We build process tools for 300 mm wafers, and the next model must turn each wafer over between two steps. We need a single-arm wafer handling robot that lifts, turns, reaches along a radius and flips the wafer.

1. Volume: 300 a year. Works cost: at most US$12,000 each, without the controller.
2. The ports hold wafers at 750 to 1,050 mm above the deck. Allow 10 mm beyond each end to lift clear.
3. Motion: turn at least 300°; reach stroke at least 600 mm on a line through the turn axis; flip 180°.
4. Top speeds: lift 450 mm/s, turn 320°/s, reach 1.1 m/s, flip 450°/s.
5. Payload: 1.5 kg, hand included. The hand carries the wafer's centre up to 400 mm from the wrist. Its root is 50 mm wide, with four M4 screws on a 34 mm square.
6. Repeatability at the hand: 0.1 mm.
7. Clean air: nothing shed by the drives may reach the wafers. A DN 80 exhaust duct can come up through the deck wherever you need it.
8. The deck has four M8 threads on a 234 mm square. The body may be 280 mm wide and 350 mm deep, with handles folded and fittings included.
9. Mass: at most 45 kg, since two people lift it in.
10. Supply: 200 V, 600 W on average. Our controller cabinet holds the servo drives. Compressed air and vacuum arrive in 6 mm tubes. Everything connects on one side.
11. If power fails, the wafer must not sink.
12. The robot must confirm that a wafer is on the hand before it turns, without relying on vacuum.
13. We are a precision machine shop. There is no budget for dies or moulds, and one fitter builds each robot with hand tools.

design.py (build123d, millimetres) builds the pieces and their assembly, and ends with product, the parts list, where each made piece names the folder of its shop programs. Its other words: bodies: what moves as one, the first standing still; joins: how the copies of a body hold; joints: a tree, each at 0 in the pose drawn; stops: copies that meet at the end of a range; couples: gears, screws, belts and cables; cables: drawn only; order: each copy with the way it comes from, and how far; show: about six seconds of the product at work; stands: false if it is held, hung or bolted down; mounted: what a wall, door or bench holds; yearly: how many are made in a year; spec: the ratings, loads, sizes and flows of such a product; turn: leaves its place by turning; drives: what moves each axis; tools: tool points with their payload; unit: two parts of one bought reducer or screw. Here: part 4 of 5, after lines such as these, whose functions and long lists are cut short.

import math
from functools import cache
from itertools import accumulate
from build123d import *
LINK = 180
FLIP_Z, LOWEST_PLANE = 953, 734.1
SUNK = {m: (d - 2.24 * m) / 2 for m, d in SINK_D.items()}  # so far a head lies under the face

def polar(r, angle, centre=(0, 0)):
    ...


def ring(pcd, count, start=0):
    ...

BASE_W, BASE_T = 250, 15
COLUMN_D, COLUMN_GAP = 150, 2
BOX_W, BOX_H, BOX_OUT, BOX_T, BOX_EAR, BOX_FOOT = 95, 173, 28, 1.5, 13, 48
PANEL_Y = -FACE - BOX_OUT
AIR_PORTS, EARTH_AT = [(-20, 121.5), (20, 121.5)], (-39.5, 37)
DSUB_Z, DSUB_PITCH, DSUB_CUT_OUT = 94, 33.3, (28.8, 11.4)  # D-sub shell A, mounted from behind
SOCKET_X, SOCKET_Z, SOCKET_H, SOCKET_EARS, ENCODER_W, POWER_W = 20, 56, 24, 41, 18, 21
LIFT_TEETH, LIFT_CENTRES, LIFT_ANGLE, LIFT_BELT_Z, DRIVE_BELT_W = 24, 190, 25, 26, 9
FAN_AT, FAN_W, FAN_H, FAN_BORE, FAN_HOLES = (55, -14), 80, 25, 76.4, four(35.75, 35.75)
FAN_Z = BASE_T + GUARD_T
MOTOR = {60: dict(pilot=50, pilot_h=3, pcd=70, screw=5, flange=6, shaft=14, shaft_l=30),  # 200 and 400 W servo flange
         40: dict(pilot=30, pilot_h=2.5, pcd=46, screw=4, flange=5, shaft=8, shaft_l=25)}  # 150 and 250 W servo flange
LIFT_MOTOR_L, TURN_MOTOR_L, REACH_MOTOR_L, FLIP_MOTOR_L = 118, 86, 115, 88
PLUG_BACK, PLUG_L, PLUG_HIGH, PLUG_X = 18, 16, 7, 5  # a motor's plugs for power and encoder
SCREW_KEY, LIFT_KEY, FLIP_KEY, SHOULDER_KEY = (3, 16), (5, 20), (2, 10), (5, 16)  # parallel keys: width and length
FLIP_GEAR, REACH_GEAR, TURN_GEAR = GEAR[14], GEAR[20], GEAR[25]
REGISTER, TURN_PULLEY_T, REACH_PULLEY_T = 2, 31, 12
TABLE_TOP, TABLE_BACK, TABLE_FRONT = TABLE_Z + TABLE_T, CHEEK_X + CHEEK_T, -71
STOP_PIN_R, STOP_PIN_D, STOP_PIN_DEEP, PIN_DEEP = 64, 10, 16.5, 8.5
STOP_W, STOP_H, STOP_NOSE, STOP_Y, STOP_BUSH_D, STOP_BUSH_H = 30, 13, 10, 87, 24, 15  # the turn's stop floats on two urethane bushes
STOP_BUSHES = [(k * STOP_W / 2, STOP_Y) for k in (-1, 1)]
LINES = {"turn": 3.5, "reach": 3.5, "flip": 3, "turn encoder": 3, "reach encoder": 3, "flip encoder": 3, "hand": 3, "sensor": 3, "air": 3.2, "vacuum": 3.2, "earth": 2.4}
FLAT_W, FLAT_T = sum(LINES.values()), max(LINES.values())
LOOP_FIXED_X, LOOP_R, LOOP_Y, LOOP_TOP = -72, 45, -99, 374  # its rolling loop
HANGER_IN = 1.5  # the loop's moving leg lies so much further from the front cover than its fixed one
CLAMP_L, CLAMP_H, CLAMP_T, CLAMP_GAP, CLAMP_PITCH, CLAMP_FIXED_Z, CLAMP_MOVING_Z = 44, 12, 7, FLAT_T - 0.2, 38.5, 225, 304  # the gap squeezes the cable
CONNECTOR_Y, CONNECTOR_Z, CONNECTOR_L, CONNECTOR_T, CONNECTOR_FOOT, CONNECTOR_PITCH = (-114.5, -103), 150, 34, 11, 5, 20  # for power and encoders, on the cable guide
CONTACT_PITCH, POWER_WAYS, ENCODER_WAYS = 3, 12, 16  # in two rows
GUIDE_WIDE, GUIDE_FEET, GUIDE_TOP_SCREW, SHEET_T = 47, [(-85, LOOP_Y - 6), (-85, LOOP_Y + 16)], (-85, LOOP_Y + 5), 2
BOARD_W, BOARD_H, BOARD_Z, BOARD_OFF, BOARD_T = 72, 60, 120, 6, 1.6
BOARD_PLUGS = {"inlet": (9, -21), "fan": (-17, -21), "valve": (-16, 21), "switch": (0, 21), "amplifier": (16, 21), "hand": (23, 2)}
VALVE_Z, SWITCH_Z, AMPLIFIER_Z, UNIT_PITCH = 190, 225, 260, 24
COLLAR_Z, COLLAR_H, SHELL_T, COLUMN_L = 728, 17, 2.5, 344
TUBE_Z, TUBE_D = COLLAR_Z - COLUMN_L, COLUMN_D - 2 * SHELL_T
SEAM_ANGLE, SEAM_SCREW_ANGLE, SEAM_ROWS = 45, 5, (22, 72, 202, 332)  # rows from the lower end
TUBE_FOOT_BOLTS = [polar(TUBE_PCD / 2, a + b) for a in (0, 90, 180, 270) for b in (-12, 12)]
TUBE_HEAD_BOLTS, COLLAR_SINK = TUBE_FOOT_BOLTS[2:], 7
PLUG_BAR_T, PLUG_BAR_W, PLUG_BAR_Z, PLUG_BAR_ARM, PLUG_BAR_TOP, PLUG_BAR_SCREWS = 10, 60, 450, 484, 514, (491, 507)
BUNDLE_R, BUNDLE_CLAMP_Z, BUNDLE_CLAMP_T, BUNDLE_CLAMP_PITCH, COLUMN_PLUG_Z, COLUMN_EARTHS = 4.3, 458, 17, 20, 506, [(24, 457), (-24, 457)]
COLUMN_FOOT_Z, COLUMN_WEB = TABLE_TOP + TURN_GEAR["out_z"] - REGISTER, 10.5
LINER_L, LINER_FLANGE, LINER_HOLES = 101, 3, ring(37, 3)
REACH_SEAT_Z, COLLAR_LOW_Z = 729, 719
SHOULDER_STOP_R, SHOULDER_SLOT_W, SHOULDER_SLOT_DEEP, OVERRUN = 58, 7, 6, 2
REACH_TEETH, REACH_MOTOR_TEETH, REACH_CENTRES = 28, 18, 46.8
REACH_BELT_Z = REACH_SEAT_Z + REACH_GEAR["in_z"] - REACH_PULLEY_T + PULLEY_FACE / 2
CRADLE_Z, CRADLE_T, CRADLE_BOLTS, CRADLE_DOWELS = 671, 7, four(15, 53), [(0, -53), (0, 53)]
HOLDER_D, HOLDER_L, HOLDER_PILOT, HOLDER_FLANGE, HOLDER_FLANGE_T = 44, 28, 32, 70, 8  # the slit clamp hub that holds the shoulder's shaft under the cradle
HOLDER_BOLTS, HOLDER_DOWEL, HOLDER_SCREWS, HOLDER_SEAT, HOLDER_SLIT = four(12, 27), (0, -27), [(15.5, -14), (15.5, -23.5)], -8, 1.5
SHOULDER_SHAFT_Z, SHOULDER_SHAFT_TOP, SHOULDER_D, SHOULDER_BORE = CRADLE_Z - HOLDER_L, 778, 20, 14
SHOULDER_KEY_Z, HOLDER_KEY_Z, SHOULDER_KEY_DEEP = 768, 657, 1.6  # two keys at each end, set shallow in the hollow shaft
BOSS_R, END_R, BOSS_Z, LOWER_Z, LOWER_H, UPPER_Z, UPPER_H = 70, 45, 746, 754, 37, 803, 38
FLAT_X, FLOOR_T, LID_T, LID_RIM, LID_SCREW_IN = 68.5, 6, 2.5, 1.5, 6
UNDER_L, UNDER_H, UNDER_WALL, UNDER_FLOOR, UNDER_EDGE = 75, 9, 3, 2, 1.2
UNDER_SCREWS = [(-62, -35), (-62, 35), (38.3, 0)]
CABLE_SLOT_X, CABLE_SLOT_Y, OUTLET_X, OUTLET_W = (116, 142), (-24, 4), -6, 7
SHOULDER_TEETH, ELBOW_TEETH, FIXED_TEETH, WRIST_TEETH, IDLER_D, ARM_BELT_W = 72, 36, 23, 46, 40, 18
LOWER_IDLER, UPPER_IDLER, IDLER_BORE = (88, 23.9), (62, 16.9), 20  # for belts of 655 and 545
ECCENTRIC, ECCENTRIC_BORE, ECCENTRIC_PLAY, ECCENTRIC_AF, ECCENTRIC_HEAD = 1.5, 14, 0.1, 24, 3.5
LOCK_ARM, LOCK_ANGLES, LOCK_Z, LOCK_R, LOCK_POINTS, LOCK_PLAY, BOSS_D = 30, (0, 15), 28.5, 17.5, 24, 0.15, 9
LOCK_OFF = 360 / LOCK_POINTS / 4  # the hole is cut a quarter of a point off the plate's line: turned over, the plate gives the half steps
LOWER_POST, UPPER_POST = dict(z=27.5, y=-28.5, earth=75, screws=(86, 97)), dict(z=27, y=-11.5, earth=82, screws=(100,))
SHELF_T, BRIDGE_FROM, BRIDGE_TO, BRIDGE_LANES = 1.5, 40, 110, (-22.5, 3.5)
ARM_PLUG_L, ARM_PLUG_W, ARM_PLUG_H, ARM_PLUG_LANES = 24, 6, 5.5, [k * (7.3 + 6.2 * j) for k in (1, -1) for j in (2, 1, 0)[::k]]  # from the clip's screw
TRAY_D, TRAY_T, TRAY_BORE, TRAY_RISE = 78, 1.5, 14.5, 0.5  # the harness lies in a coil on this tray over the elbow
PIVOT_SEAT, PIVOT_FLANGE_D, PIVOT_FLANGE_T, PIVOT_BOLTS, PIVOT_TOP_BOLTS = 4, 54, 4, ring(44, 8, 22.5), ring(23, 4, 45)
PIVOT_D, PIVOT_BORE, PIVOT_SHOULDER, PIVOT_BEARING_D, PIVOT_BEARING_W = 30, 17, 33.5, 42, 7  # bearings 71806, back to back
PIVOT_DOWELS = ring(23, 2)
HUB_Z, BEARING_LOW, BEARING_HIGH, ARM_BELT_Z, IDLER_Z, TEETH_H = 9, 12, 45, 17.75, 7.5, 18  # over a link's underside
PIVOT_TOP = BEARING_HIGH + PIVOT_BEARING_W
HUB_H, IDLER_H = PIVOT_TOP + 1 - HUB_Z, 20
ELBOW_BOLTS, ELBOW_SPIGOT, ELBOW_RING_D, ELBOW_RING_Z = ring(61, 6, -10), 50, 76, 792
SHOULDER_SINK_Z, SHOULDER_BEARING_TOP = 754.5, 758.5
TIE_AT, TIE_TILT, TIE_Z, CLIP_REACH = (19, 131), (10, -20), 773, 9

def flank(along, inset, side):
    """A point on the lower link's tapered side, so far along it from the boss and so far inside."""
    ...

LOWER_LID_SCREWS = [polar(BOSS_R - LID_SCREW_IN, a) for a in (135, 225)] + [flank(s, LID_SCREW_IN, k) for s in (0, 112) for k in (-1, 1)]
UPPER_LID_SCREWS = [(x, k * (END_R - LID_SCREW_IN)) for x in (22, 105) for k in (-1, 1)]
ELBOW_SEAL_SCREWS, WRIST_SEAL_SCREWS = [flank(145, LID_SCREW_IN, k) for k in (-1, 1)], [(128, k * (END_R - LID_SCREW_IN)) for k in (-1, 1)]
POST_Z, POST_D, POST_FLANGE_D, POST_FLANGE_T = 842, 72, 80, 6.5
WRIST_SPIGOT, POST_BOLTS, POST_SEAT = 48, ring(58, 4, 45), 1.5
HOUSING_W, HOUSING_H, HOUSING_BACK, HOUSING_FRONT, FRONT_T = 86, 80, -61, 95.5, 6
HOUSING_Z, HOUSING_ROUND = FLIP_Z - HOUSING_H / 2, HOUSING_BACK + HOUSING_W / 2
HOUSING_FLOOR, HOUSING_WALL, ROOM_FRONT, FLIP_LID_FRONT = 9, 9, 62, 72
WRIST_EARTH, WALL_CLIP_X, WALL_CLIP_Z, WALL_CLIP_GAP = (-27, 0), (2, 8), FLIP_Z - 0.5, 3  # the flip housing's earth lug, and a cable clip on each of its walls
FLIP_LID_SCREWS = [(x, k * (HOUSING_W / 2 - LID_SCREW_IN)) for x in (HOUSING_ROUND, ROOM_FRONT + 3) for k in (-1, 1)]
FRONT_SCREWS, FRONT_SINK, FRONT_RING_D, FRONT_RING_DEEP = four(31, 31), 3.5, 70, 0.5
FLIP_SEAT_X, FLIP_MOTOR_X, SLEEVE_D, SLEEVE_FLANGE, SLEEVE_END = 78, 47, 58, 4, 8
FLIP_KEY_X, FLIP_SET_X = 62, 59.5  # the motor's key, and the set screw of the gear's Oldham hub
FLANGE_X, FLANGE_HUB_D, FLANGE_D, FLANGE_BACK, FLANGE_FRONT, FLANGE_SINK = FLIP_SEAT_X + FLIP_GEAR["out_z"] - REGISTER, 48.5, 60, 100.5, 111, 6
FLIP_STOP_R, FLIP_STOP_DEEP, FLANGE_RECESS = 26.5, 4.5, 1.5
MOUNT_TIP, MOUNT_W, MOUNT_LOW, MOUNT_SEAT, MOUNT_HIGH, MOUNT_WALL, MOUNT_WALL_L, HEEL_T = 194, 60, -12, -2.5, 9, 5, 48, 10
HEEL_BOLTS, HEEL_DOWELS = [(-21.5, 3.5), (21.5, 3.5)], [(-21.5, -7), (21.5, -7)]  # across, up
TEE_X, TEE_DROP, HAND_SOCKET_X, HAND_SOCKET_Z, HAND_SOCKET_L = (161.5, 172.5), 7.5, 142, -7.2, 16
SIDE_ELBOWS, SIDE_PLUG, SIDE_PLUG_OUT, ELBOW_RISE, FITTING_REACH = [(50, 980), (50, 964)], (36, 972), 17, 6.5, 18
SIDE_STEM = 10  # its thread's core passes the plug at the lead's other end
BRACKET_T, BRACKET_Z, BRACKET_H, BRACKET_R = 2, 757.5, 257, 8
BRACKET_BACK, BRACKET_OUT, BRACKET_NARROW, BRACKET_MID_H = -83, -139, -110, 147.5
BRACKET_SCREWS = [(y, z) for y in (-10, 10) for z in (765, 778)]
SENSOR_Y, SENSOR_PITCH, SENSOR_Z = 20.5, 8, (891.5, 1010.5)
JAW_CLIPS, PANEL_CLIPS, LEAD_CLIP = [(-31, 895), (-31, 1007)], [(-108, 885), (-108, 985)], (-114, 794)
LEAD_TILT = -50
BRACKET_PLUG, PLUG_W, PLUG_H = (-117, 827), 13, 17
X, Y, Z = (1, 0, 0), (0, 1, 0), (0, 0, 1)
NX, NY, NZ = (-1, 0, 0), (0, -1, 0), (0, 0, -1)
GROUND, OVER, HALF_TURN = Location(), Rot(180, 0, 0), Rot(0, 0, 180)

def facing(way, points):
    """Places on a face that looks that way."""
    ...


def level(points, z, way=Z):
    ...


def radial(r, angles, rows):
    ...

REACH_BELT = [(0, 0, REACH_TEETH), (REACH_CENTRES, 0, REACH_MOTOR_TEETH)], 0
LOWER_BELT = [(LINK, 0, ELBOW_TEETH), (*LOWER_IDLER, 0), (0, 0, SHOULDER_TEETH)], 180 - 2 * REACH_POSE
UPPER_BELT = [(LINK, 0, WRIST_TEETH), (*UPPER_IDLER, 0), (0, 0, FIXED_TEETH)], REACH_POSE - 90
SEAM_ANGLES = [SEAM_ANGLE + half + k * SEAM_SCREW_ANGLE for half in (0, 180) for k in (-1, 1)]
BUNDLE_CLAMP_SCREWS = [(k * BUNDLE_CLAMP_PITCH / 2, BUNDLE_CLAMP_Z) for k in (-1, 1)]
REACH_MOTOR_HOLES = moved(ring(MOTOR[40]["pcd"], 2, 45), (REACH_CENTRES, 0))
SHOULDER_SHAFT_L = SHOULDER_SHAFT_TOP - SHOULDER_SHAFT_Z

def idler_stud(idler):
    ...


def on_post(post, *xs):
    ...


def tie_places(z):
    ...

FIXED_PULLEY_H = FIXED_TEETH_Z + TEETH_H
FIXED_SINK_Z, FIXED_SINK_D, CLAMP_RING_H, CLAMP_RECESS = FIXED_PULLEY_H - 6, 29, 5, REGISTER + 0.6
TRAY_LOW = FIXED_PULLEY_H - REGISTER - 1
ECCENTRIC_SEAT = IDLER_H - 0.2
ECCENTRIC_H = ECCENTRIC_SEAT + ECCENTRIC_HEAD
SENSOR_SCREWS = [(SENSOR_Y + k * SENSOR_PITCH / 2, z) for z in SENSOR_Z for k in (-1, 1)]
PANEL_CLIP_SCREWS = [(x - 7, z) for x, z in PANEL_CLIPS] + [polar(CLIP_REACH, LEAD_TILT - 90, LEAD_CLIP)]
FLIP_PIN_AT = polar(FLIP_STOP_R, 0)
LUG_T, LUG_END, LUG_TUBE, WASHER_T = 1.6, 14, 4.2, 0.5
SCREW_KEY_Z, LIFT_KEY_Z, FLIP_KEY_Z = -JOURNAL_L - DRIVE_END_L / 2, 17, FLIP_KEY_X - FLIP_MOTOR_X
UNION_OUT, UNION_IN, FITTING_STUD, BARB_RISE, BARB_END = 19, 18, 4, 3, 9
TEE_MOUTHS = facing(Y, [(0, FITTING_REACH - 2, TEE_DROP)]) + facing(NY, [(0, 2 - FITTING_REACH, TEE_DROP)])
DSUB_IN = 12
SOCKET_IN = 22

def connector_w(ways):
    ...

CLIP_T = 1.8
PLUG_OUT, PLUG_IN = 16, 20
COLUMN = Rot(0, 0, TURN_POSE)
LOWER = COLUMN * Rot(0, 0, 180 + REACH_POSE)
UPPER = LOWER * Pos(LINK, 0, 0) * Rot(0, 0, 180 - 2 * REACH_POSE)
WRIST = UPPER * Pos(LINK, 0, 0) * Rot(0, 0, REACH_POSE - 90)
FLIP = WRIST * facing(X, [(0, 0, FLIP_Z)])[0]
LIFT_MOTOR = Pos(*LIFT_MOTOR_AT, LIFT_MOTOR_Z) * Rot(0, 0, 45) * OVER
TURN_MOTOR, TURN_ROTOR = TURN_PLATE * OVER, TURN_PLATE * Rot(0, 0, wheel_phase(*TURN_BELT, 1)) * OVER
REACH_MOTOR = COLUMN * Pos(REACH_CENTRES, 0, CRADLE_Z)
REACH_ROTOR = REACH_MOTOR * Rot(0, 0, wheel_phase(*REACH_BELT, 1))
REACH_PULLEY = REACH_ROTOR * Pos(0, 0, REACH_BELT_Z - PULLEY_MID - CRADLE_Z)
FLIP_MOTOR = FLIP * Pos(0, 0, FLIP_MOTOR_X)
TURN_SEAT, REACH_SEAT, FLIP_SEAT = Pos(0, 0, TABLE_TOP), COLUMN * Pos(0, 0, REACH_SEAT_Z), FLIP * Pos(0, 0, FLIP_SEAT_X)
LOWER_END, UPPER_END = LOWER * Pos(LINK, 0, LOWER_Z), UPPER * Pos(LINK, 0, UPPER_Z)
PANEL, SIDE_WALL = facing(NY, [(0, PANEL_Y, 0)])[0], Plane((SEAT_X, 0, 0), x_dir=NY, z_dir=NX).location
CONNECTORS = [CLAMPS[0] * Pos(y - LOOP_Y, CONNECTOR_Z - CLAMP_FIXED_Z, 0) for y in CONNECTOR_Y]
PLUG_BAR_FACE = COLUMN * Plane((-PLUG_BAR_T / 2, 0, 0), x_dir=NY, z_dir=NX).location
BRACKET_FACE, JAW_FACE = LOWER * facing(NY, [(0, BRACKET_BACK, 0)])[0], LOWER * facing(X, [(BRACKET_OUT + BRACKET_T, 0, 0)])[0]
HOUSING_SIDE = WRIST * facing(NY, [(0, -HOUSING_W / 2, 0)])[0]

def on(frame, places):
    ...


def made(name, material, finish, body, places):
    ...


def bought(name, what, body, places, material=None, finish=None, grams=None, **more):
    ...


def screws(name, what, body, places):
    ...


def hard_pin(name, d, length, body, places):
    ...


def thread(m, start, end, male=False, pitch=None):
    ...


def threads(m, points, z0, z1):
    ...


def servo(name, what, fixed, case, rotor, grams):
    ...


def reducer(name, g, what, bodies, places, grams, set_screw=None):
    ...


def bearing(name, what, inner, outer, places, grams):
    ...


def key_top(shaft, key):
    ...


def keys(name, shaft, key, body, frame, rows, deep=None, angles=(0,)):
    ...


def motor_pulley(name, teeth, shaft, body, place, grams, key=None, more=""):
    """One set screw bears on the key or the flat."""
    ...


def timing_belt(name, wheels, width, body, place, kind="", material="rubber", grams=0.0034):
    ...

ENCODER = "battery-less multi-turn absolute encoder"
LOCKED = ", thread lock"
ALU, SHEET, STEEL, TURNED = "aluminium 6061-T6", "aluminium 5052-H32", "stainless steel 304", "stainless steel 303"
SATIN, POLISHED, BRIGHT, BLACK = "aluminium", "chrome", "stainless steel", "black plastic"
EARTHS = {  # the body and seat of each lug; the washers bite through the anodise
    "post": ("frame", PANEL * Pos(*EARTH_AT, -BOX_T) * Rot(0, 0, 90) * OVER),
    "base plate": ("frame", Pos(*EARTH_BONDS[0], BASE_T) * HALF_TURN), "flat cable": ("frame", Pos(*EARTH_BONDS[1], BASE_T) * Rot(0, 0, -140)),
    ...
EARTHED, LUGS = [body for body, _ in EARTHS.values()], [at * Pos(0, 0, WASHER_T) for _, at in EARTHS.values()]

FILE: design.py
bought("Turn stop bush", "urethane bush 24 x 15, 90 Shore A, on a steel sleeve 10 x 6.6", "carriage", level(STOP_BUSHES, TABLE_TOP), "polyurethane on steel", "#c8a040 plastic", 12)
screws("Stop screw", "ISO4762 M6x30", "carriage", level(STOP_BUSHES, TABLE_TOP + STOP_BUSH_H))
made("Column foot", ALU, SATIN, "column", COLUMN * Pos(0, 0, COLUMN_FOOT_Z))
hard_pin("Turn stop pin", STOP_PIN_D, 28, "column", on(COLUMN, level([(0, -STOP_PIN_R)], COLUMN_FOOT_Z + STOP_PIN_DEEP, NZ)))
screws("Foot screw", "ISO4762 M4x14", "column", on(COLUMN, level(TURN_GEAR["out_holes"], COLUMN_FOOT_Z + COLUMN_WEB)))
made("Cable liner", "acetal (POM)", "white plastic", "column", COLUMN * Pos(0, 0, COLUMN_FOOT_Z + COLUMN_WEB - LINER_L))
screws("Liner screw", "ISO4762 M3x8", "column", on(COLUMN, level(LINER_HOLES, COLUMN_FOOT_Z + COLUMN_WEB + LINER_FLANGE)))

# ---------------------------------------------------------------- Column and reach drive
made("Column tube", ALU, SATIN, "column", COLUMN * Pos(0, 0, TUBE_Z))
screws("Tube foot screw", "ISO4762 M4x30", "column", on(COLUMN, level(TUBE_FOOT_BOLTS, COLUMN_FOOT_Z, NZ)))
screws("Tube head screw", "ISO4762 M4x20", "column", on(COLUMN, level(TUBE_HEAD_BOLTS, COLLAR_Z + COLLAR_H - COLLAR_SINK)))
made("Plug bar", ALU, SATIN, "column", COLUMN * Pos(0, 0, PLUG_BAR_Z))
screws("Plug bar screw", "ISO10642 M4x16" + LOCKED, "column", on(COLUMN, radial(TUBE_D / 2 - SUNK[4], [-90], PLUG_BAR_SCREWS)))
BUNDLE_CLAMP, COLUMN_CLIP = PLUG_BAR_FACE * Pos(0, BUNDLE_CLAMP_Z, 0), PLUG_BAR_FACE * Pos(0, COLUMN_PLUG_Z, 0) * Rot(0, 0, -90)
bought("Bundle clamp", "split cable clamp block, bore 11.6", "column", BUNDLE_CLAMP, "pa6", BLACK, 5)
screws("Bundle clamp screw", "ISO4762 M3x25", "column", on(PLUG_BAR_FACE, level(BUNDLE_CLAMP_SCREWS, BUNDLE_CLAMP_T)))
made("Column shell", SHEET, SATIN, "column", [COLUMN * Pos(0, 0, TUBE_Z) * Rot(0, 0, SEAM_ANGLE + a) for a in (0, 180)])
screws("Shell screw", "ISO10642 M3x8", "column", on(COLUMN * Pos(0, 0, TUBE_Z), radial(COLUMN_D / 2 - SUNK[3], SEAM_ANGLES, SEAM_ROWS)))
made("Shoulder collar", ALU, SATIN, "column", COLUMN * Pos(0, 0, COLLAR_LOW_Z))
reducer("Reach", REACH_GEAR, "strain wave reducer size 20, hollow, with output pilot, 80 to 1, 34 N m, bore 21", ("column", "lower link", "reach input"), (REACH_SEAT, LOWER * Pos(0, 0, REACH_SEAT_Z), REACH_SEAT), (938, 276, 120))
screws("Reach gear screw", "ISO4762 M3x16", "column", on(REACH_SEAT, level(REACH_GEAR["holes"], REACH_GEAR["ft"])))
made("Reach pulley", ALU, SATIN, "reach input", REACH_SEAT * Pos(0, 0, REACH_GEAR["in_z"] - REACH_PULLEY_T))
screws("Reach pulley screw", "ISO4762 M3x16" + LOCKED, "reach input", on(REACH_SEAT, level(REACH_GEAR["in_holes"], REACH_GEAR["in_z"] - REACH_PULLEY_T, NZ)))
made("Reach cradle", ALU, SATIN, "column", COLUMN * Pos(0, 0, CRADLE_Z))
bought("Cradle dowel", "ISO2338 6x16", "column", on(COLUMN, level(CRADLE_DOWELS, COLLAR_LOW_Z + PIN_DEEP, NZ)))
screws("Cradle screw", "ISO4762 M5x40", "column", on(COLUMN, level(CRADLE_BOLTS, CRADLE_Z + 20, NZ)))
servo("Reach", f"AC servo motor 250 W, 200 V 1.7 A, 0.48 N m, 5000 rpm, 6000 rpm at most, {ENCODER}", "column", REACH_MOTOR, REACH_ROTOR, 800)
screws("Reach motor screw", "ISO4762 M4x16", "column", on(COLUMN, level(REACH_MOTOR_HOLES, CRADLE_Z - MOTOR[40]["flange"], NZ)))
screws("Reach motor nut", "ISO4032 M4" + LOCKED, "column", on(COLUMN, level(REACH_MOTOR_HOLES, CRADLE_Z + CRADLE_T)))
motor_pulley("Reach motor pulley", REACH_MOTOR_TEETH, 8, "reach rotor", REACH_PULLEY, 24)
timing_belt("Reach belt", REACH_BELT[0], DRIVE_BELT_W, "column", COLUMN * Pos(0, 0, REACH_BELT_Z))
made("Shoulder shaft", "stainless steel 420", BRIGHT, "column", COLUMN * Pos(0, 0, SHOULDER_SHAFT_Z))
HOLDER = COLUMN * Pos(0, 0, CRADLE_Z)
bought("Shaft holder", "flanged shaft holder with slit clamp, pilot and two keyways, bore 20", "column", HOLDER, "steel C45", "black steel", 340,
       threads=threads(6, HOLDER_BOLTS, 0, -HOLDER_FLANGE_T) + [thread(5, (HOLDER_SLIT / 2, y, z), (15, y, z)) for y, z in HOLDER_SCREWS])
screws("Holder screw", "ISO4762 M6x16", "column", on(HOLDER, level(HOLDER_BOLTS, CRADLE_T)))
screws("Shaft screw", "ISO4762 M5x20", "column", on(HOLDER, facing(NX, [(HOLDER_SEAT, y, z) for y, z in HOLDER_SCREWS])))
bought("Shaft dowel", "ISO2338 5x12", "column", on(HOLDER, level([HOLDER_DOWEL], CRADLE_T, NZ)))
keys("Shoulder key", SHOULDER_D, SHOULDER_KEY, "column", COLUMN, [HOLDER_KEY_Z, SHOULDER_KEY_Z], SHOULDER_KEY_DEEP, (0, 180))
bought("Shoulder cable bush", f"slit PTFE snap-in sleeve with flange, 14 x {SHOULDER_SHAFT_L}", "column", Pos(0, 0, SHOULDER_SHAFT_TOP), "ptfe", "white plastic", 5.1, flexible=True)
bearing("Shoulder bearing", "ball bearing 6804, 20 x 32 x 7", "column", "lower link", Pos(0, 0, SHOULDER_BEARING_TOP - 7), 18)
made("Shoulder pulley", ALU, SATIN, "column", COLUMN * Pos(0, 0, SHOULDER_BEARING_TOP))

# ---------------------------------------------------------------- Arm
LINKS, ENDS, HUBS = ["lower link", "upper link"], [LOWER_END, UPPER_END], ["upper link", "wrist"]
IDLERS = [LOWER * Pos(*LOWER_IDLER, LOWER_Z + IDLER_Z), UPPER * Pos(*UPPER_IDLER, UPPER_Z + IDLER_Z)]


def each(values, count):
    return [v for v in values for _ in range(count)]


made("Lower link", ALU, SATIN, "lower link", LOWER * Pos(0, 0, LOWER_Z))
bought("Shoulder stop pin", "ISO2338 6x16", "lower link", on(LOWER, level([(SHOULDER_STOP_R, 0)], BOSS_Z + 10.5, NZ)))
screws("Link screw", "ISO4762 M4x12", "lower link", on(LOWER, level(REACH_GEAR["out_holes"], SHOULDER_SINK_Z)))
made("Upper link", ALU, SATIN, "upper link", UPPER * Pos(0, 0, UPPER_Z))
made("Pivot shaft", TURNED, BRIGHT, LINKS, [e * Pos(0, 0, PIVOT_SEAT) for e in ENDS])
screws("Pivot screw", "ISO10642 M4x8" + LOCKED, each(LINKS, len(PIVOT_BOLTS)), [p for e in ENDS for p in on(e, level(PIVOT_BOLTS, SUNK[4], NZ))])
bearing("Pivot bearing", "angular contact ball bearing 71806, 30 x 42 x 7, 25 degrees, matched for back to back, 4.6 kN", each(LINKS, 2), each(HUBS, 2), [e * Pos(0, 0, z) for e in ENDS for z in (BEARING_LOW, BEARING_HIGH)], 25)
made("Bearing spacer", TURNED, BRIGHT, LINKS, [e * Pos(0, 0, BEARING_LOW + PIVOT_BEARING_W) for e in ENDS])
made("Elbow hub", ALU, SATIN, "upper link", UPPER * Pos(0, 0, LOWER_Z + HUB_Z))
made("Elbow ring", STEEL, POLISHED, "upper link", UPPER * Pos(0, 0, ELBOW_RING_Z))
screws("Elbow screw", "ISO4762 M4x25", "upper link", on(UPPER, level(ELBOW_BOLTS, UPPER_Z + FLOOR_T)))
made("Elbow pulley", ALU, SATIN, "lower link", LOWER_END * Pos(0, 0, PIVOT_TOP))
hard_pin("Elbow pulley dowel", 3, 12, "lower link", on(LOWER_END, level(PIVOT_DOWELS, PIVOT_TOP + REGISTER - 5.5)))
made("Coil tray", "acetal (POM)", "white plastic", "lower link", LOWER_END * Pos(0, 0, PIVOT_TOP + FIXED_PULLEY_H - TRAY_LOW))
screws("Elbow pulley screw", "ISO4762 M3x20" + LOCKED, "lower link", on(LOWER_END, level(PIVOT_TOP_BOLTS, PIVOT_TOP + FIXED_SINK_Z)))
made("Wrist hub", ALU, SATIN, "wrist", WRIST * Pos(0, 0, UPPER_Z + HUB_Z))
made("Wrist clamp ring", TURNED, BRIGHT, "upper link", UPPER_END * Pos(0, 0, PIVOT_TOP))
screws("Clamp ring screw", "ISO4762 M3x10" + LOCKED, "upper link", on(UPPER_END, level(PIVOT_TOP_BOLTS, PIVOT_TOP + CLAMP_RING_H)))
bought("Pivot cable bush", "PTFE sleeve with flange, 17 x 44", LINKS, [e * Pos(0, 0, PIVOT_TOP + REGISTER) for e in ENDS], "ptfe", "white plastic", 1.9)
BRIDGE_SEATS = on(LOWER * Pos(0, 0, LOWER_Z + SHELF_T), on_post(LOWER_POST, *LOWER_POST["screws"]))
PLUG_CLIP = UPPER * Pos(0, 0, UPPER_Z) * on_post(UPPER_POST, *UPPER_POST["screws"])[0]
# The arm's lines, in the order of their lanes, have slim plugs or unions on the plug bar and, but for the wafer sensor's, in the upper link
ARM_LINES = ["air", "hand", "flip", "vacuum", "flip encoder", "sensor"]
COLUMN_PLUGS, ARM_PLUGS = ({line: clip * Pos(0, y, SHELF_T + ARM_PLUG_H / 2) * Rot(0, 90, 0) for line, y in zip(lines, ARM_PLUG_LANES)}
                           for clip, lines in ((COLUMN_CLIP, ARM_LINES), (PLUG_CLIP, ARM_LINES[:-1])))
made("Cable bridge", SHEET, SATIN, "lower link", LOWER * Pos(0, 0, LOWER_Z + LOWER_POST["z"]))
bought("Shelf clip", "flat cable saddle 23 x 3.8 with screw hole M3", "lower link", BRIDGE_SEATS[1], "pa6", BLACK, 0.6)
bought("Plug clip", "flat clip 2 x 18 x 5.5 with screw hole M3", ["column", "upper link"], [COLUMN_CLIP, PLUG_CLIP], "pa6", BLACK, 1.7)
screws("Shelf screw", "ISO7380 M3x8", ["lower link", *LINKS, "column"], [BRIDGE_SEATS[0], *[seat * Pos(0, 0, SHELF_T) for seat in (BRIDGE_SEATS[1], PLUG_CLIP, COLUMN_CLIP)]])
PLUG, TUBES = "miniature in-line connector with plug, keyed, 250 V 3 A", ("air", "vacuum")
for name, body, places in (("Column", "column", COLUMN_PLUGS), ("Arm", "upper link", ARM_PLUGS)):
    bought(f"{name} plug", PLUG, body, [at for line, at in places.items() if line not in TUBES], "pbt", "white plastic", 1)
    bought(f"{name} union", "miniature straight union, 3.2 mm tube", body, [places[line] for line in TUBES], "pbt", "grey plastic", 0.7)
# The arm's belts carry the turn's torque as well as the reach's. The lower one pulls 700 N with both rated and 2080 N with both at their peak,
# the upper one 600 and 1800 N. Under that pull a belt's slack side gains 0.4 mm, too little to lift teeth that lie 2.1 deep.
ARM_BELT = ", polyurethane with carbon cords and fabric-faced teeth, 2200 N", "polyurethane rubber", 0.0031
timing_belt("Lower belt", LOWER_BELT[0], ARM_BELT_W, "lower link", LOWER * Pos(0, 0, LOWER_Z + ARM_BELT_Z), *ARM_BELT)
timing_belt("Upper belt", UPPER_BELT[0], ARM_BELT_W, "upper link", UPPER * Pos(0, 0, UPPER_Z + ARM_BELT_Z), *ARM_BELT)
IDLER = "plain idler pulley 40 x 19 on two ball bearings 6804, bore 20"
bought("Idler wheel", IDLER, ["lower idler", "upper idler"], IDLERS, "aluminium 6061", "aluminium", 48)
bought("Idler inner ring", IDLER, LINKS, IDLERS, "bearing steel", "ground steel", 20)
ECCENTRICS = [at * Rot(0, 0, LOCK_OFF) * Pos(0, 0, IDLER_H - ECCENTRIC_SEAT) for at in IDLERS]
LOCKS = [at * Pos(*idler_stud((0, 0)), LOCK_Z - IDLER_Z) * Rot(0, 0, angle) for at, angle in zip(IDLERS, LOCK_ANGLES)]
made("Idler eccentric", TURNED, BRIGHT, LINKS, ECCENTRICS)
screws("Idler screw", "ISO7380 M5x12" + LOCKED, LINKS, [at * Pos(ECCENTRIC, 0, ECCENTRIC_H) for at in ECCENTRICS])
made("Lock plate", STEEL, BRIGHT, LINKS, LOCKS)
screws("Lock screw", "ISO7380 M4x8" + LOCKED, LINKS, [at * Pos(LOCK_ARM, 0, SHEET_T) for at in LOCKS])
made("Elbow cover", ALU, SATIN, "lower link", LOWER_END * Pos(0, 0, -UNDER_H))
made("Wrist cover", ALU, SATIN, "upper link", UPPER_END * Pos(0, 0, -UNDER_H))
screws("Under-cover screw", "ISO10642 M3x16", each(LINKS, 3), [p for e in ENDS for p in on(e, level(UNDER_SCREWS, SUNK[3] - UNDER_H, NZ))])
made("Lower lid", SHEET, SATIN, "lower link", LOWER * Pos(0, 0, LOWER_Z + LOWER_H - LID_T))
made("Upper lid", SHEET, SATIN, "upper link", UPPER * Pos(0, 0, UPPER_Z + UPPER_H - LID_T))
screws("Lower lid screw", "ISO10642 M3x8", "lower link", on(LOWER, level(LOWER_LID_SCREWS, LOWER_Z + LOWER_H - SUNK[3])))
screws("Upper lid screw", "ISO10642 M3x8", "upper link", on(UPPER, level(UPPER_LID_SCREWS, UPPER_Z + UPPER_H - SUNK[3])))
made("Elbow seal plate", ALU, SATIN, "lower link", LOWER * Pos(0, 0, LOWER_Z + LOWER_H - LID_T))
made("Wrist seal plate", ALU, SATIN, "upper link", UPPER * Pos(0, 0, UPPER_Z + UPPER_H - LID_T))
screws("Seal plate screw", "ISO10642 M3x8", each(LINKS, 2), on(LOWER, level(ELBOW_SEAL_SCREWS, LOWER_Z + LOWER_H - SUNK[3])) + on(UPPER, level(WRIST_SEAL_SCREWS, UPPER_Z + UPPER_H - SUNK[3])))

# ---------------------------------------------------------------- Sensor bracket
made("Sensor bracket", STEEL, POLISHED, "lower link", LOWER * Pos(0, 0, BRACKET_Z))
screws("Bracket screw with thread lock", "ISO7380 M4x8", "lower link", on(LOWER, facing(NX, [(-FLAT_X - BRACKET_T, y, z) for y, z in BRACKET_SCREWS])))
bought("Sensor head", "through-beam sensor head, 14 x 13 x 13", "lower link", [JAW_FACE * Pos(SENSOR_Y, z, 0) * Rot(0, 0, a) for z, a in zip(SENSOR_Z, (0, 180))], "pbt", BLACK, 3,
       threads=threads(2, [(k * SENSOR_PITCH / 2, 0) for k in (-1, 1)], 0, 5))

screws("Sensor screw", "ISO7045 M2x6", "lower link", on(JAW_FACE, level(SENSOR_SCREWS, -BRACKET_T, NZ)))
bought("Bracket plug", "snap-in panel connector with plug, 6 ways, keyed", "lower link", BRACKET_FACE * Pos(*BRACKET_PLUG, 0), "pbt", BLACK, 9)
TIES = on(LOWER, tie_places(TIE_Z - CLIP_REACH)) + [BRACKET_FACE * Pos(*PANEL_CLIP_SCREWS[2], 0) * Rot(0, 0, LEAD_TILT)]
CLIPS = [JAW_FACE * Pos(*at, 0) * Rot(0, 0, a) for at, a in zip(JAW_CLIPS, (180, 180))] + [BRACKET_FACE * Pos(*at, -BRACKET_T) * Rot(0, 180, 0) * Rot(0, 0, 90) for at in PANEL_CLIP_SCREWS[:2]]
bought("Cable tie", "cable tie with screw eye M3, on a 6 mm cable", "lower link", TIES, "pa6", BLACK, 0.4)
bought("Lead clip", "cable tie with screw eye M3, on thin leads", "lower link", CLIPS, "pa6", BLACK, 0.3)
screws("Tie screw", "ISO7380 M3x6", "lower link", [p * Pos(0, 0, CLIP_T) for p in TIES[:2]])
screws("Clip screw", "ISO7380 M3x4", "lower link", [p * Pos(0, 0, CLIP_T) for p in CLIPS + TIES[2:]])

# ---------------------------------------------------------------- Post and flip unit
made("Wrist post", STEEL, POLISHED, "wrist", WRIST * Pos(0, 0, POST_Z))
made("Flip housing", ALU, SATIN, "wrist", WRIST * Pos(0, 0, HOUSING_Z))
screws("Post screw", "ISO4762 M5x90", "wrist", on(WRIST, level(POST_BOLTS, HOUSING_Z + HOUSING_FLOOR)))
bought("Wrist cable clamp", "self-adhesive flat cable clamp 16 x 3", "wrist",
       [WRIST * facing(way, [(x, way[1] * (HOUSING_WALL - HOUSING_W / 2), WALL_CLIP_Z)])[0] for x, way in zip(WALL_CLIP_X, (Y, NY))], "pa6", BLACK, 0.9)
made("Flip sleeve", ALU, SATIN, "wrist", FLIP * Pos(0, 0, FLIP_MOTOR_X))
servo("Flip", f"AC servo motor 150 W, 200 V 1.4 A, 0.48 N m, 3000 rpm, 6000 rpm at most, {ENCODER}", "wrist", FLIP_MOTOR, FLIP_MOTOR, 600)
screws("Flip motor screw", "ISO4762 M4x12", "wrist", on(FLIP_MOTOR, level(ring(MOTOR[40]["pcd"], 2, 45), -MOTOR[40]["flange"], NZ)))
FLIP_SET_R = key_top(MOTOR[40]["shaft"], FLIP_KEY)
reducer("Flip", FLIP_GEAR, "strain wave reducer size 14, with output pilot and Oldham hub, 50 to 1, 5.4 N m, bore 8 with keyway", ("wrist", "flip", "flip rotor"), [FLIP_SEAT] * 3, (340, 135, 55),
        [thread(3, *[(r, 0, FLIP_SET_X - FLIP_SEAT_X) for r in (FLIP_SET_R, FLIP_GEAR["in_d"] / 2)])])
screws("Flip gear screw", "ISO4762 M3x16", "wrist", on(FLIP_SEAT, level(FLIP_GEAR["holes"], FLIP_GEAR["ft"])))
keys("Flip motor key", MOTOR[40]["shaft"], FLIP_KEY, "flip rotor", FLIP_MOTOR, [FLIP_KEY_Z])
screws("Coupling set screw", "ISO4026 M3x6" + LOCKED, "flip rotor", on(FLIP, radial(FLIP_SET_R + 6, [0], [FLIP_SET_X])))
made("Front plate", ALU, SATIN, "wrist", FLIP * Pos(0, 0, HOUSING_FRONT))
screws("Front screw", "ISO4762 M3x8", "wrist", on(FLIP, level(FRONT_SCREWS, HOUSING_FRONT + FRONT_T - FRONT_SINK)))
made("Flip lid", SHEET, SATIN, "wrist", WRIST * Pos(0, 0, HOUSING_Z + HOUSING_H - LID_T))
screws("Flip lid screw", "ISO10642 M3x8", "wrist", on(WRIST, level(FLIP_LID_SCREWS, HOUSING_Z + HOUSING_H - SUNK[3])))
made("Flip flange", ALU, SATIN, "flip", FLIP * Pos(0, 0, FLANGE_X))
hard_pin("Flip stop pin", 4, 12, "flip", on(FLIP, level([FLIP_PIN_AT], HOUSING_FRONT + FRONT_T - FLIP_STOP_DEEP + 0.5 + 12, NZ)))
screws("Flange screw", "ISO4762 M3x12", "flip", on(FLIP, level(FLIP_GEAR["out_holes"], FLANGE_FRONT - FLANGE_SINK)))
made("Hand mount", ALU, SATIN, "flip", WRIST * Pos(FLANGE_FRONT, 0, FLIP_Z))
bought("Mount dowel", "ISO2338 3x10", "flip", on(FLIP, level(HEEL_DOWELS, FLANGE_FRONT - 5.5)))
screws("Hand mount screw", "ISO4762 M4x16", "flip", on(FLIP, level(HEEL_BOLTS, FLANGE_FRONT + HEEL_T)))
TEE, AIR_ELBOW = "push-in branch tee M5, 4 mm tube, swivelling", "low push-in elbow M5, 4 mm tube, swivelling"
STUD = [thread(5, (0, 0, 0), (0, 0, -FITTING_STUD), True)]
TEES, AIR_ELBOWS = on(WRIST, level([(x, 0) for x in TEE_X], FLIP_Z + MOUNT_LOW, NZ)), on(HOUSING_SIDE, level(SIDE_ELBOWS, 0))
bought("Air tee", TEE, "flip", TEES, "pbt and brass", BLACK, 6, threads=STUD)
bought("Air tee collar", TEE, "flip", [t * p for t in TEES for p in TEE_MOUTHS], "pom", "yellow plastic", 0.14)
bought("Air elbow", AIR_ELBOW, "wrist", AIR_ELBOWS, "brass", "nickel", 7, threads=STUD)
bought("Barb elbow", "miniature barb elbow M5, 3.2 mm tube, swivelling", "wrist", [at * Pos(0, 0, -HOUSING_WALL) * OVER for at in AIR_ELBOWS], "brass", "nickel", 2.6, threads=STUD)
bought("Side plug", "angled connector with M10 x 1 stem, 4 ways, keyed", "wrist", HOUSING_SIDE * Pos(*SIDE_PLUG, 0), "pbt and brass", "grey plastic", 10,
       threads=[thread(SIDE_STEM, (0, 0, 0), (0, 0, -HOUSING_WALL), True)])
HAND_SOCKET = WRIST * facing(Y, [(HAND_SOCKET_X, MOUNT_W / 2, FLIP_Z + HAND_SOCKET_Z)])[0]
bought("Hand socket", "in-line sensor socket with screw ear, 4 ways, keyed", "flip", HAND_SOCKET, "pbt", BLACK, 1.5)
screws("Hand socket screw", "ISO7380 M3x6", "flip", HAND_SOCKET * Pos(0, 0, 1.5))


# ================================================================ Cables and tubes
def axis_of(frame, way=Z):
    return [round(v, 6) for v in (Location((0, 0, 0), frame.orientation) * Pos(*way)).position]


def point(frame, *at):
    return [round(v, 3) for v in (frame * Pos(*at)).position]


def leg(body, frame, *corners):
    """Corners (x, y, z) or (x, y, z, radius) of a cable's way on one body."""
    return [(body, Vector(point(frame, *c[:3])), c[3] if len(c) > 3 else 0) for c in corners]


def cable(d, way, finish="black rubber"):
    """Every corner is rounded, to a little over three diameters at least; at one that is on no body the cable bends freely."""
    def station(body, at, heading):
        return [body, [round(v, 2) for v in at], [round(v, 4) for v in heading]]
    heads = [(b[1] - a[1]).normalized() for a, b in zip(way, way[1:])]
    through = [station(*way[0][:2], heads[0])]
    for (body, at, radius), into, out in zip(way[1:], heads, heads[1:]):
        cut = max(radius, 3.2 * d) * math.tan(math.radians(into.get_angle(out)) / 2)
        through += [station(body, at - into * cut, into), station(body, at + out * cut, out)] if cut > 0.5 else [station(body, at, out)]
    return {"d": d, "finish": finish, "through": [s for s in through if s[0]] + [station(*way[-1][:2], heads[-1])]}


def beside(way, offset):
    """The way of one line in a bundle, from its offset across the bundle's first run."""
    heads = [(b[1] - a[1]).normalized() for a, b in zip(way, way[1:])]
    line = [(way[0][0], way[0][1] + offset, 0)]
    for (body, at, radius), into, out in zip(way[1:], heads, heads[1:]):
        short = offset.dot(out) / (1 + into.dot(out))
        line.append((body, at + offset - into * short, radius - offset.dot((out - into * into.dot(out)).normalized())))
        offset -= (into + out) * short
    return line + [(way[-1][0], way[-1][1] + offset, 0)]


def fixed(*corners):
    return leg("frame", GROUND, *corners)


def motor_plug(body, frame, size, length, k, before, rear=False):
    """Into one of a motor's two plugs, from so far before it."""
    x, y, z = k * PLUG_X, (size + PLUG_HIGH) / 2, PLUG_BACK - length + (0 if rear else PLUG_L)
    return leg(body, frame, (x, y, z + (-before if rear else before)), (x, y, z))


def board_plug(name, before=13):
    u, v = BOARD_PLUGS[name]
    return leg("frame", SIDE_WALL, *[(u, BOARD_Z + v, BOARD_OFF + BOARD_T + 7 + out) for out in (0, before)])


def unit_port(z, k, before, high=9):
    """Out of the side of the valve, switch or amplifier."""
    return leg("frame", SIDE_WALL, (k * 8, z, high), (k * (8 + before), z, high))


SOCKET_BACK, FLOOR_RUN, WALL_RUN, UNDER_LINER = PANEL_Y + SOCKET_IN, BASE_T + 4, PANEL_Y + SOCKET_IN + 12, 256
ROWS = {line: LOOP_Y - FLAT_W / 2 + edge - d / 2 for (line, d), edge in zip(LINES.items(), accumulate(LINES.values()))}
MOTOR_LINES = [["turn", "reach", "flip"], ["turn encoder", "reach encoder", "flip encoder"]]  # in the power and the encoder connector
BUNDLE_RING = ["air", "vacuum", "hand", "flip", "flip encoder", "reach", "reach encoder", "sensor"]  # round the earth wire
HELIX_R, HELIX_Z, HELIX_PITCH, HELIX_BEND = 46, 400, 20, 16
LOWER_RUN, LOWER_TRAY, EARTH_D = LOWER_Z + LOWER_POST["z"] + SHELF_T + 1.7, LOWER_Z - 3.5, 1.8
SHAFT_R, SHAFT_ANGLES = 4.4, {"air": 108, "hand": 60, "flip": 156, "earth": 18, "vacuum": -156, "flip encoder": -60, "sensor": -108, "lower earth": -18}
LOWER_LANES = {"air": 0, "hand": -3.3, "flip": -6.6, "earth": -9.3, "vacuum": -12, "flip encoder": -15.3, "sensor": -18.6}
ELBOW_LINES, WRIST_LINES = list(LOWER_LANES), ARM_LINES[:-1] + ["earth"]  # their places in the coils, from the inside out
COIL_PITCH, COIL_BEND, COIL_EYE, COIL_START, COIL_MORE, COIL_TAIL = 3.3, 10.4, (16.3, 0), 222, 20, 50
TOP_COIL = UPPER * Pos(0, 0, LOWER_Z + PIVOT_TOP + FIXED_PULLEY_H + TRAY_RISE + TRAY_T + 1.7)
UNDER_COILS = [end * Pos(-2, 2, -1.8) * Rot(0, 180, 0) for end in ENDS]


def from_lug(name, out):
    k = list(EARTHS).index(name)
    return leg(EARTHED[k], LUGS[k], *[(LUG_END + x, 0, LUG_TUBE / 2 + 0.1) for x in (-5, out)])


def from_connector(line, way, out):
    """Upward from the plug, or downward from the socket, of the line's connector on the cable guide."""
    k = int(line in MOTOR_LINES[1])
    high = CONNECTOR_FOOT + connector_w((POWER_WAYS, ENCODER_WAYS)[k]) * (2 * MOTOR_LINES[k].index(line) + 1) / 6
    return leg("frame", CONNECTORS[k], *[(0, way * (CONNECTOR_L / 2 + d), high) for d in (0, out)])


def tail(line, x, y, z, rise=0):
    """From a socket of the panel to the cable guide."""
    return fixed((x, SOCKET_BACK, z), (x, y, z)) + from_connector(line, -1, CONNECTOR_Z - CONNECTOR_L / 2 - z - rise)[::-1]


def across_floor(line, riser, y):
    """From the foot of the side upright to the cable guide."""
    return fixed((*riser, FLOOR_RUN), (45, y, FLOOR_RUN), (-25, y, FLOOR_RUN), (LOOP_FIXED_X, ROWS[line], FLOOR_RUN))


def loop(line, low):
    """Up the guide, over the rolling loop and down through the carriage's clamp. Between the two clamps the lines are one flat cable, 34 x 3.5, which carries
    itself. All lie in its neutral plane, and roll on a radius of 13 thicknesses. Its crown rises half as far as the carriage, to 17 under the top plate."""
    up, down, y, crown = LOOP_FIXED_X, LOOP_FIXED_X + 2 * LOOP_R, ROWS[line], LOOP_TOP + LOOP_R
    start = from_connector(line, 1, 10) if any(line in lines for lines in MOTOR_LINES) else []
    return (start + fixed((up, y, CLAMP_FIXED_Z - 18), (up, y, crown, LOOP_R)) + leg(None, GROUND, (down, y + HANGER_IN, crown)) +
            leg("carriage", GROUND, (down, y + HANGER_IN, CLAMP_MOVING_Z), (down, y + HANGER_IN, low)))


def up_the_column(line):
    """In a round bundle past the fan, up the liner, one and a half turns round the column's foot and through the clamp on the plug bar.
    The turn's 170 degrees spread over the 0.65 m from the liner's foot to that clamp: 260 degrees a metre, and 280 in the innermost line."""
    r, x, top = HELIX_R, -(PLUG_BAR_T + BUNDLE_CLAMP_T) / 2, HELIX_Z + 1.6 * HELIX_PITCH
    turns = [(*polar(r * math.sqrt(2), 45 + 90 * k), HELIX_Z + HELIX_PITCH * (k + 1) / 4, r - 1 - (HELIX_BEND + 4) * (k in (0, 5))) for k in range(6)]
    way = (leg("carriage", GROUND, (0, -54, UNDER_LINER), (0, 0, UNDER_LINER, HELIX_BEND)) +
           leg("column", COLUMN, (0, 0, HELIX_Z, HELIX_BEND + 4), (r, 0, HELIX_Z + 2, HELIX_BEND + 4), *turns, (-r, 0, top, HELIX_BEND), (x, 0, top, HELIX_BEND), (x, 0, BUNDLE_CLAMP_Z + 13)))
    across, up = polar(BUNDLE_R, 45 * BUNDLE_RING.index(line)) if line in BUNDLE_RING else (0, 0)
    return beside(way, Vector(across, 0, up))


def to_plug_bar(line):
    bundle = up_the_column(line)
    return loop(line, bundle[0][1].Z) + bundle


def to_column_plug(line):
    return to_plug_bar(line) + leg("column", COLUMN_PLUGS[line], (0, 0, ARM_PLUG_L / 2 + 7), (0, 0, ARM_PLUG_L / 2))


def to_reach_motor(line, k):
    """Round the plug bar's edge, and into the motor's plug from below."""
    return to_plug_bar(line) + leg("column", COLUMN, (-18 - 2 * k, 38 + 2 * k, 484 - 2 * k), (20, 38 + 2 * k, 500 - 2 * k)) + motor_plug("column", REACH_MOTOR, 40, REACH_MOTOR_L, k, 50, True)


def leads(way, *colours):
    """Single leads, side by side."""
    return [cable(1.4, [(body, at + Vector(1, 1, 1) * (k - (len(colours) - 1) / 2), radius) for body, at, radius in way], f"{colour} plastic") for k, colour in enumerate(colours)]


def to_shoulder(line, z=LOWER_RUN):
    """From the plug bar up the shoulder's shaft. The shoulder's 75 degrees spread over this straight 0.26 m: 290 degrees a metre."""
    at = polar(SHAFT_R, SHAFT_ANGLES[line])
    start = leg("column", COLUMN_PLUGS[line], *[(0, 0, -ARM_PLUG_L / 2 - d) for d in (0, 8)]) if line in COLUMN_PLUGS else from_lug("arm", 10) + leg("column", COLUMN, (-12, 26 + at[1] / 2, COLUMN_PLUG_Z + 12))
    return start + leg("column", LOWER, (*at, SHOULDER_SHAFT_Z - 30)) + leg("lower link", LOWER, (*at, z))


def coil(lane, high):
    """Corners from a joint's axis out through the coil's eye and three quarters round, and the radius there. The lines lie in three lanes of two layers."""
    small, bend, z = COIL_BEND + COIL_PITCH * lane, COIL_BEND + COIL_PITCH * high, COIL_PITCH * high
    at, half, r = polar(-bend - 0.5, COIL_START + 90, polar(small, COIL_START, COIL_EYE)), (360 - COIL_START) / 4, COIL_EYE[0] + small
    eye = [(*polar(small / math.cos(math.radians(half)), COIL_START + k * half, COIL_EYE), z, small - 0.1) for k in (1, 3)]
    return [(*at, z, bend - 0.8), *eye, *[(i * r, j * r, z, r - 0.2) for i, j in ((1, 1), (-1, 1), (-1, -1))]], r


def into_cover(k, lane, high, top):
    """Down through a link's floor, inside its belt, to the mouth of the coil in the cover."""
    r, x, z = coil(lane, high)[1], COIL_TAIL + COIL_PITCH * high, COIL_PITCH * high
    y = x * math.tan(math.radians(COIL_MORE)) - r / math.cos(math.radians(COIL_MORE))
    return leg(LINKS[k], UNDER_COILS[k], (x, y, UNDER_COILS[k].position.Z - top), (x, y, z, COIL_BEND + z))


def under_coil(k, place, top):
    """On round that coil, to the foot of the hollow pivot."""
    lane, high = place // 2, 1 - place % 2
    corners, r = coil(lane, high)
    return into_cover(k, lane, high, top) + leg(LINKS[k], UNDER_COILS[k], (r * math.tan(math.radians(COIL_MORE / 2)), -r, COIL_PITCH * high, r - 0.2), *corners[::-1])


def over_bridge(line):
    y = LOWER_LANES[line]
    return to_shoulder(line) + leg("lower link", LOWER, (28, y + 9.3, LOWER_RUN), (60, y, LOWER_RUN), (BRIDGE_TO - 6, y, LOWER_RUN))


def through_elbow(line):
    """Round the coil in the elbow's cover, up the pivot, and round the coil on the tray. Between the lower link's floor and the plugs in the upper link
    0.54 m of the innermost line lies free: the elbow's 150 degrees are 280 a metre."""
    place = ELBOW_LINES.index(line)
    corners, r = coil(*divmod(place, 2))
    return over_bridge(line) + under_coil(0, place, LOWER_RUN) + leg("upper link", TOP_COIL, *corners, (35 + 2.5 * place, -r, corners[0][2]))


def to_arm_plug(line):
    return through_elbow(line) + leg("upper link", ARM_PLUGS[line], (0, 0, -ARM_PLUG_L / 2 - 4), (0, 0, -ARM_PLUG_L / 2))


def through_wrist(line):
    """Round the coil in the wrist's cover and up the pivot: 75 degrees on 0.28 m, 270 a metre."""
    place = WRIST_LINES.index(line)
    start = leg("upper link", ARM_PLUGS[line], *[(0, 0, ARM_PLUG_L / 2 + d) for d in (0, 11.5 + COIL_PITCH * (place % 2))]) if line in ARM_PLUGS else []
    way = under_coil(1, place, UPPER_Z)[1:]
    return start + way + leg("wrist", GROUND, (way[-1][1].X, way[-1][1].Y, POST_Z + 35))


def up_the_wall(x, side, z):
    """Past the flip motor, and through the clamp on the housing's wall."""
    y = side * (HOUSING_W / 2 - HOUSING_WALL - SHELF_T - WALL_CLIP_GAP / 2)
    return leg("wrist", WRIST, (0.7 * x, side * 6, HOUSING_Z - 4), (x, y, WALL_CLIP_Z - 6), (x, y, z))


def beside_flip_motor(x, end_x, z):
    return up_the_wall(x, -1, z) + leg("wrist", WRIST, (end_x, HOUSING_WALL + BARB_RISE - HOUSING_W / 2, z))


def over_flip_motor(k):
    """Up its other side, and into one of the plugs on top, under the lid."""
    x = WALL_CLIP_X[1] - 2.5 * k
    plug = motor_plug("wrist", FLIP_MOTOR, 40, FLIP_MOTOR_L, k, x + FLIP_MOTOR_L - FLIP_MOTOR_X - PLUG_BACK - PLUG_L)
    return up_the_wall(x, 1, plug[0][1].Z) + plug


def air_loop(k):
    """From a side elbow, round under the flange and forward to a tee: it unwinds as the hand turns over."""
    (x0, z0), x, tee = SIDE_ELBOWS[k], HOUSING_FRONT + FRONT_T + 9.7 - 4.2 * k, TEE_X[1 - k]
    y0, z1 = -HOUSING_W / 2 - ELBOW_RISE, FLIP_Z + MOUNT_LOW - TEE_DROP
    return (leg("wrist", WRIST, (x0 + FITTING_REACH - 8, y0, z0), (x - 3, y0, z0, 14), (x, -36, FLIP_Z - 42, 34)) +
            leg("flip", WRIST, (x, 35, FLIP_Z - 42, 34), (x, 36, FLIP_Z + 15 + 4.5 * k, 15 + 4 * k), (FLANGE_FRONT + 30, 36 + 4.5 * k, FLIP_Z + 14, 24), (tee, 36 + 4.5 * k, z1), (tee, FITTING_REACH - 8, z1)))


def through_clip(place, d, reach, before, after, radius=0):
    return leg("lower link", place, (before, reach, d / 2 + 1.1, radius), (after, reach, d / 2 + 1.1, radius))


def sensor_lead(k):
    """From the bracket's plug, round a spare coil and through the clips to a sensor head."""
    x, y, z, r = BRACKET_PLUG[0], BRACKET_BACK + 7.5 + 2.2 * k, 866, 12.9
    start = leg("lower link", LOWER, (x, BRACKET_BACK + PLUG_IN - 5 - 3 * k, BRACKET_PLUG[1] + PLUG_H / 2), (x, y, z - 14), (x, y, z + 13, r), (x + 26, y, z + 13, r), (x + 26, y + 2, z - 13, r), (x + 5, y + 2, z - 13))
    climb = through_clip(CLIPS[2], 3, 7, -8, 9) + (through_clip(CLIPS[3], 3, 7, -9, 14) if k else leg("lower link", LOWER, (x - 12, y + 8, z + 34)))
    return start + climb + through_clip(CLIPS[k], 3, 7, 14, -9) + leg("lower link", JAW_FACE, (SENSOR_Y - 17, SENSOR_Z[k], 3), (SENSOR_Y - 7, SENSOR_Z[k], 3))


def bracket_cable(radius=19.2):
    """Leaves the elbow's cover and runs back along the lower link to the sensor bracket."""
    return (leg("lower link", LOWER, (LINK + OUTLET_X, -70, LOWER_TRAY, radius)) +
            through_clip(TIES[1], 6.2, CLIP_REACH, 3, 0)[:1] + leg("lower link", LOWER, (*flank(95, -4.2, -1), TIE_Z + 12.5, 110)) +
            through_clip(TIES[0], 6.2, CLIP_REACH, 12, -28, 60)[1:] + leg("lower link", LOWER, (-FLAT_X + 8, BRACKET_BACK - 4.5, TIE_Z - 4, 80)) +
            through_clip(TIES[2], 6.2, CLIP_REACH, 28, -12, 30)[:1] + through_clip(TIES[2], 6.2, CLIP_REACH, 28, -12)[1:] +
            leg("lower link", LOWER, (BRACKET_PLUG[0] - 3, BRACKET_BACK - 11, BRACKET_PLUG[1] - PLUG_H / 2)))


def hand_lead():
    """From the side plug in a hanging loop, then one and a half turns round the flange to the hand's socket: it unwinds as the hand turns over."""
    y, r, back, front, z = -HOUSING_W / 2 - SIDE_PLUG_OUT, FLANGE_D / 2 + 5, HOUSING_FRONT + FRONT_T + 1.8, FLANGE_FRONT + 5, FLIP_Z + HAND_SOCKET_Z
    return (leg("wrist", WRIST, (SIDE_PLUG[0], y, SIDE_PLUG[1] - 6), (SIDE_PLUG[0], y + 4, HOUSING_Z + 5, 15), (SIDE_PLUG[0] + 32, y - 4, HOUSING_Z + 5, 15), (SIDE_PLUG[0] + 32, y - 10, FLIP_Z + 4, 14),
                (back, y + 12, FLIP_Z + 2, 14), (back, -r - 4, FLIP_Z - r, 22), (back, r, FLIP_Z - r, 33)) +
            leg("flip", WRIST, (back, r, FLIP_Z + r, 33), (front, -r - 1, FLIP_Z + r, 33), (front, -r - 1, FLIP_Z - 30, 24), (front, r + 1, FLIP_Z - 30, 12), (front, r, z), (HAND_SOCKET_X - HAND_SOCKET_L, r, z)))


AIR_BACK, STEM_X, SIGNAL_BACK = PANEL_Y + UNION_IN, SIDE_ELBOWS[0][0] - 3.5, PANEL_Y + BOX_T + DSUB_IN
GREEN, TUBE, OUTLET = "green plastic", LINES["air"], (LINK + OUTLET_X, 5 - END_R, LOWER_TRAY)
CABLES = [
    # Lift motor with its brake, and its encoder
    cable(4.5, fixed((SOCKET_X + 7, SOCKET_BACK, 47), (SOCKET_X + 7, WALL_RUN + 3, 47), (84, -80, 34), (97.4, -62, 36), (97.4, -40, 44), (99, -20, 50), (99, 15, 50)) + motor_plug("frame", LIFT_MOTOR, 60, LIFT_MOTOR_L, -1, 62)),
    cable(4, fixed((7 - SOCKET_X, SOCKET_BACK, 46), (7 - SOCKET_X, WALL_RUN + 1, 46), (45, WALL_RUN + 1, 34), (105, -74, 34), (105, -20, 44), (105, 15, 44)) + motor_plug("frame", LIFT_MOTOR, 60, LIFT_MOTOR_L, 1, 62)),
    # The other motors and their encoders, from the panel to the connectors on the cable guide
    *[cable(LINES[line], tail(line, SOCKET_X + 2 - 4.5 * k, WALL_RUN, 51.5 + 4 * k)) for k, line in enumerate(MOTOR_LINES[0])],
    *[cable(LINES[line], tail(line, 4.5 * (1 - k) - SOCKET_X, CONNECTOR_Y[1] + 3.5 * (1 - k), 65, 7 * k)) for k, line in enumerate(MOTOR_LINES[1])],
    # Turn, reach and flip motor, each with its encoder
    *[cable(LINES[line], loop(line, 283) + motor_plug("carriage", TURN_MOTOR, 60, TURN_MOTOR_L, k, 68)) for line, k in (("turn", 1), ("turn encoder", -1))],
    *[cable(LINES[line], to_reach_motor(line, k)) for line, k in (("reach", 1), ("reach encoder", -1))],
    *[cable(LINES[line], way) for line, k in (("flip", 1), ("flip encoder", -1)) for way in (to_column_plug(line), to_arm_plug(line), through_wrist(line) + over_flip_motor(k))],
    # Air straight to the hand; vacuum through the valve and the switch
    cable(TUBE, fixed((AIR_PORTS[0][0], AIR_BACK, AIR_PORTS[0][1]), *[(x, ROWS["air"], AIR_PORTS[0][1]) for x in (AIR_PORTS[0][0], LOOP_FIXED_X)]) + to_column_plug("air"), BLACK),
    cable(TUBE, to_arm_plug("air"), BLACK), cable(TUBE, through_wrist("air") + beside_flip_motor(-4, STEM_X, SIDE_ELBOWS[0][1]), BLACK),
    cable(TUBE, fixed((AIR_PORTS[1][0], AIR_BACK - 2, AIR_PORTS[1][1]), (AIR_PORTS[1][0], -126, AIR_PORTS[1][1]), (40, -126, 80), (40, -112, 25), (101, -50, 25)) + unit_port(VALVE_Z - 9, 1, 42, 8)[::-1], BLACK),
    cable(TUBE, leg("frame", SIDE_WALL, (0, VALVE_Z + 15, 10), (0, SWITCH_Z - 11, 10)), BLACK),
    cable(TUBE, unit_port(SWITCH_Z + 6, 1, 46, 3) + across_floor("vacuum", (113, -58), -58) + to_column_plug("vacuum"), BLACK),
    cable(TUBE, to_arm_plug("vacuum"), BLACK), cable(TUBE, through_wrist("vacuum") + beside_flip_motor(8, STEM_X, SIDE_ELBOWS[1][1]), BLACK),
    cable(4, air_loop(0), BLACK), cable(4, air_loop(1), BLACK),
    # 24 V and signals to the junction board, and from there to fan, valve, switch, amplifier and hand
    cable(4, fixed((0, SIGNAL_BACK, DSUB_Z), (0, -126, DSUB_Z), (34, -126, 72), (35, -108, 29), (54, -72, 29), (56, -56, 50), (84, -34, 56)) + board_plug("inlet", 16.5)[::-1]),
    *leads(board_plug("fan", 8) + fixed(*[(FAN_AT[0] + 31, FAN_AT[1] + 31, FAN_Z + FAN_H + z) for z in (12, -1)]), "red", "black"),
    *leads(board_plug("valve", 8) + unit_port(VALVE_Z - 8, -1, 12, 16)[::-1], "red", "black", "white"),
    *leads(board_plug("switch", 10) + fixed((84, 26, VALVE_Z - 20)) + unit_port(SWITCH_Z, -1, 18, 13)[::-1], "brown", "black", "blue"),
    *leads(board_plug("amplifier", 8) + unit_port(AMPLIFIER_Z - 8, 1, 14, 10)[::-1], "brown", "black", "blue"),
    cable(3, board_plug("hand", 17) + fixed((88, -36, 90), (104, -58, 56)) + across_floor("hand", (112, -70), -68) + to_column_plug("hand")),
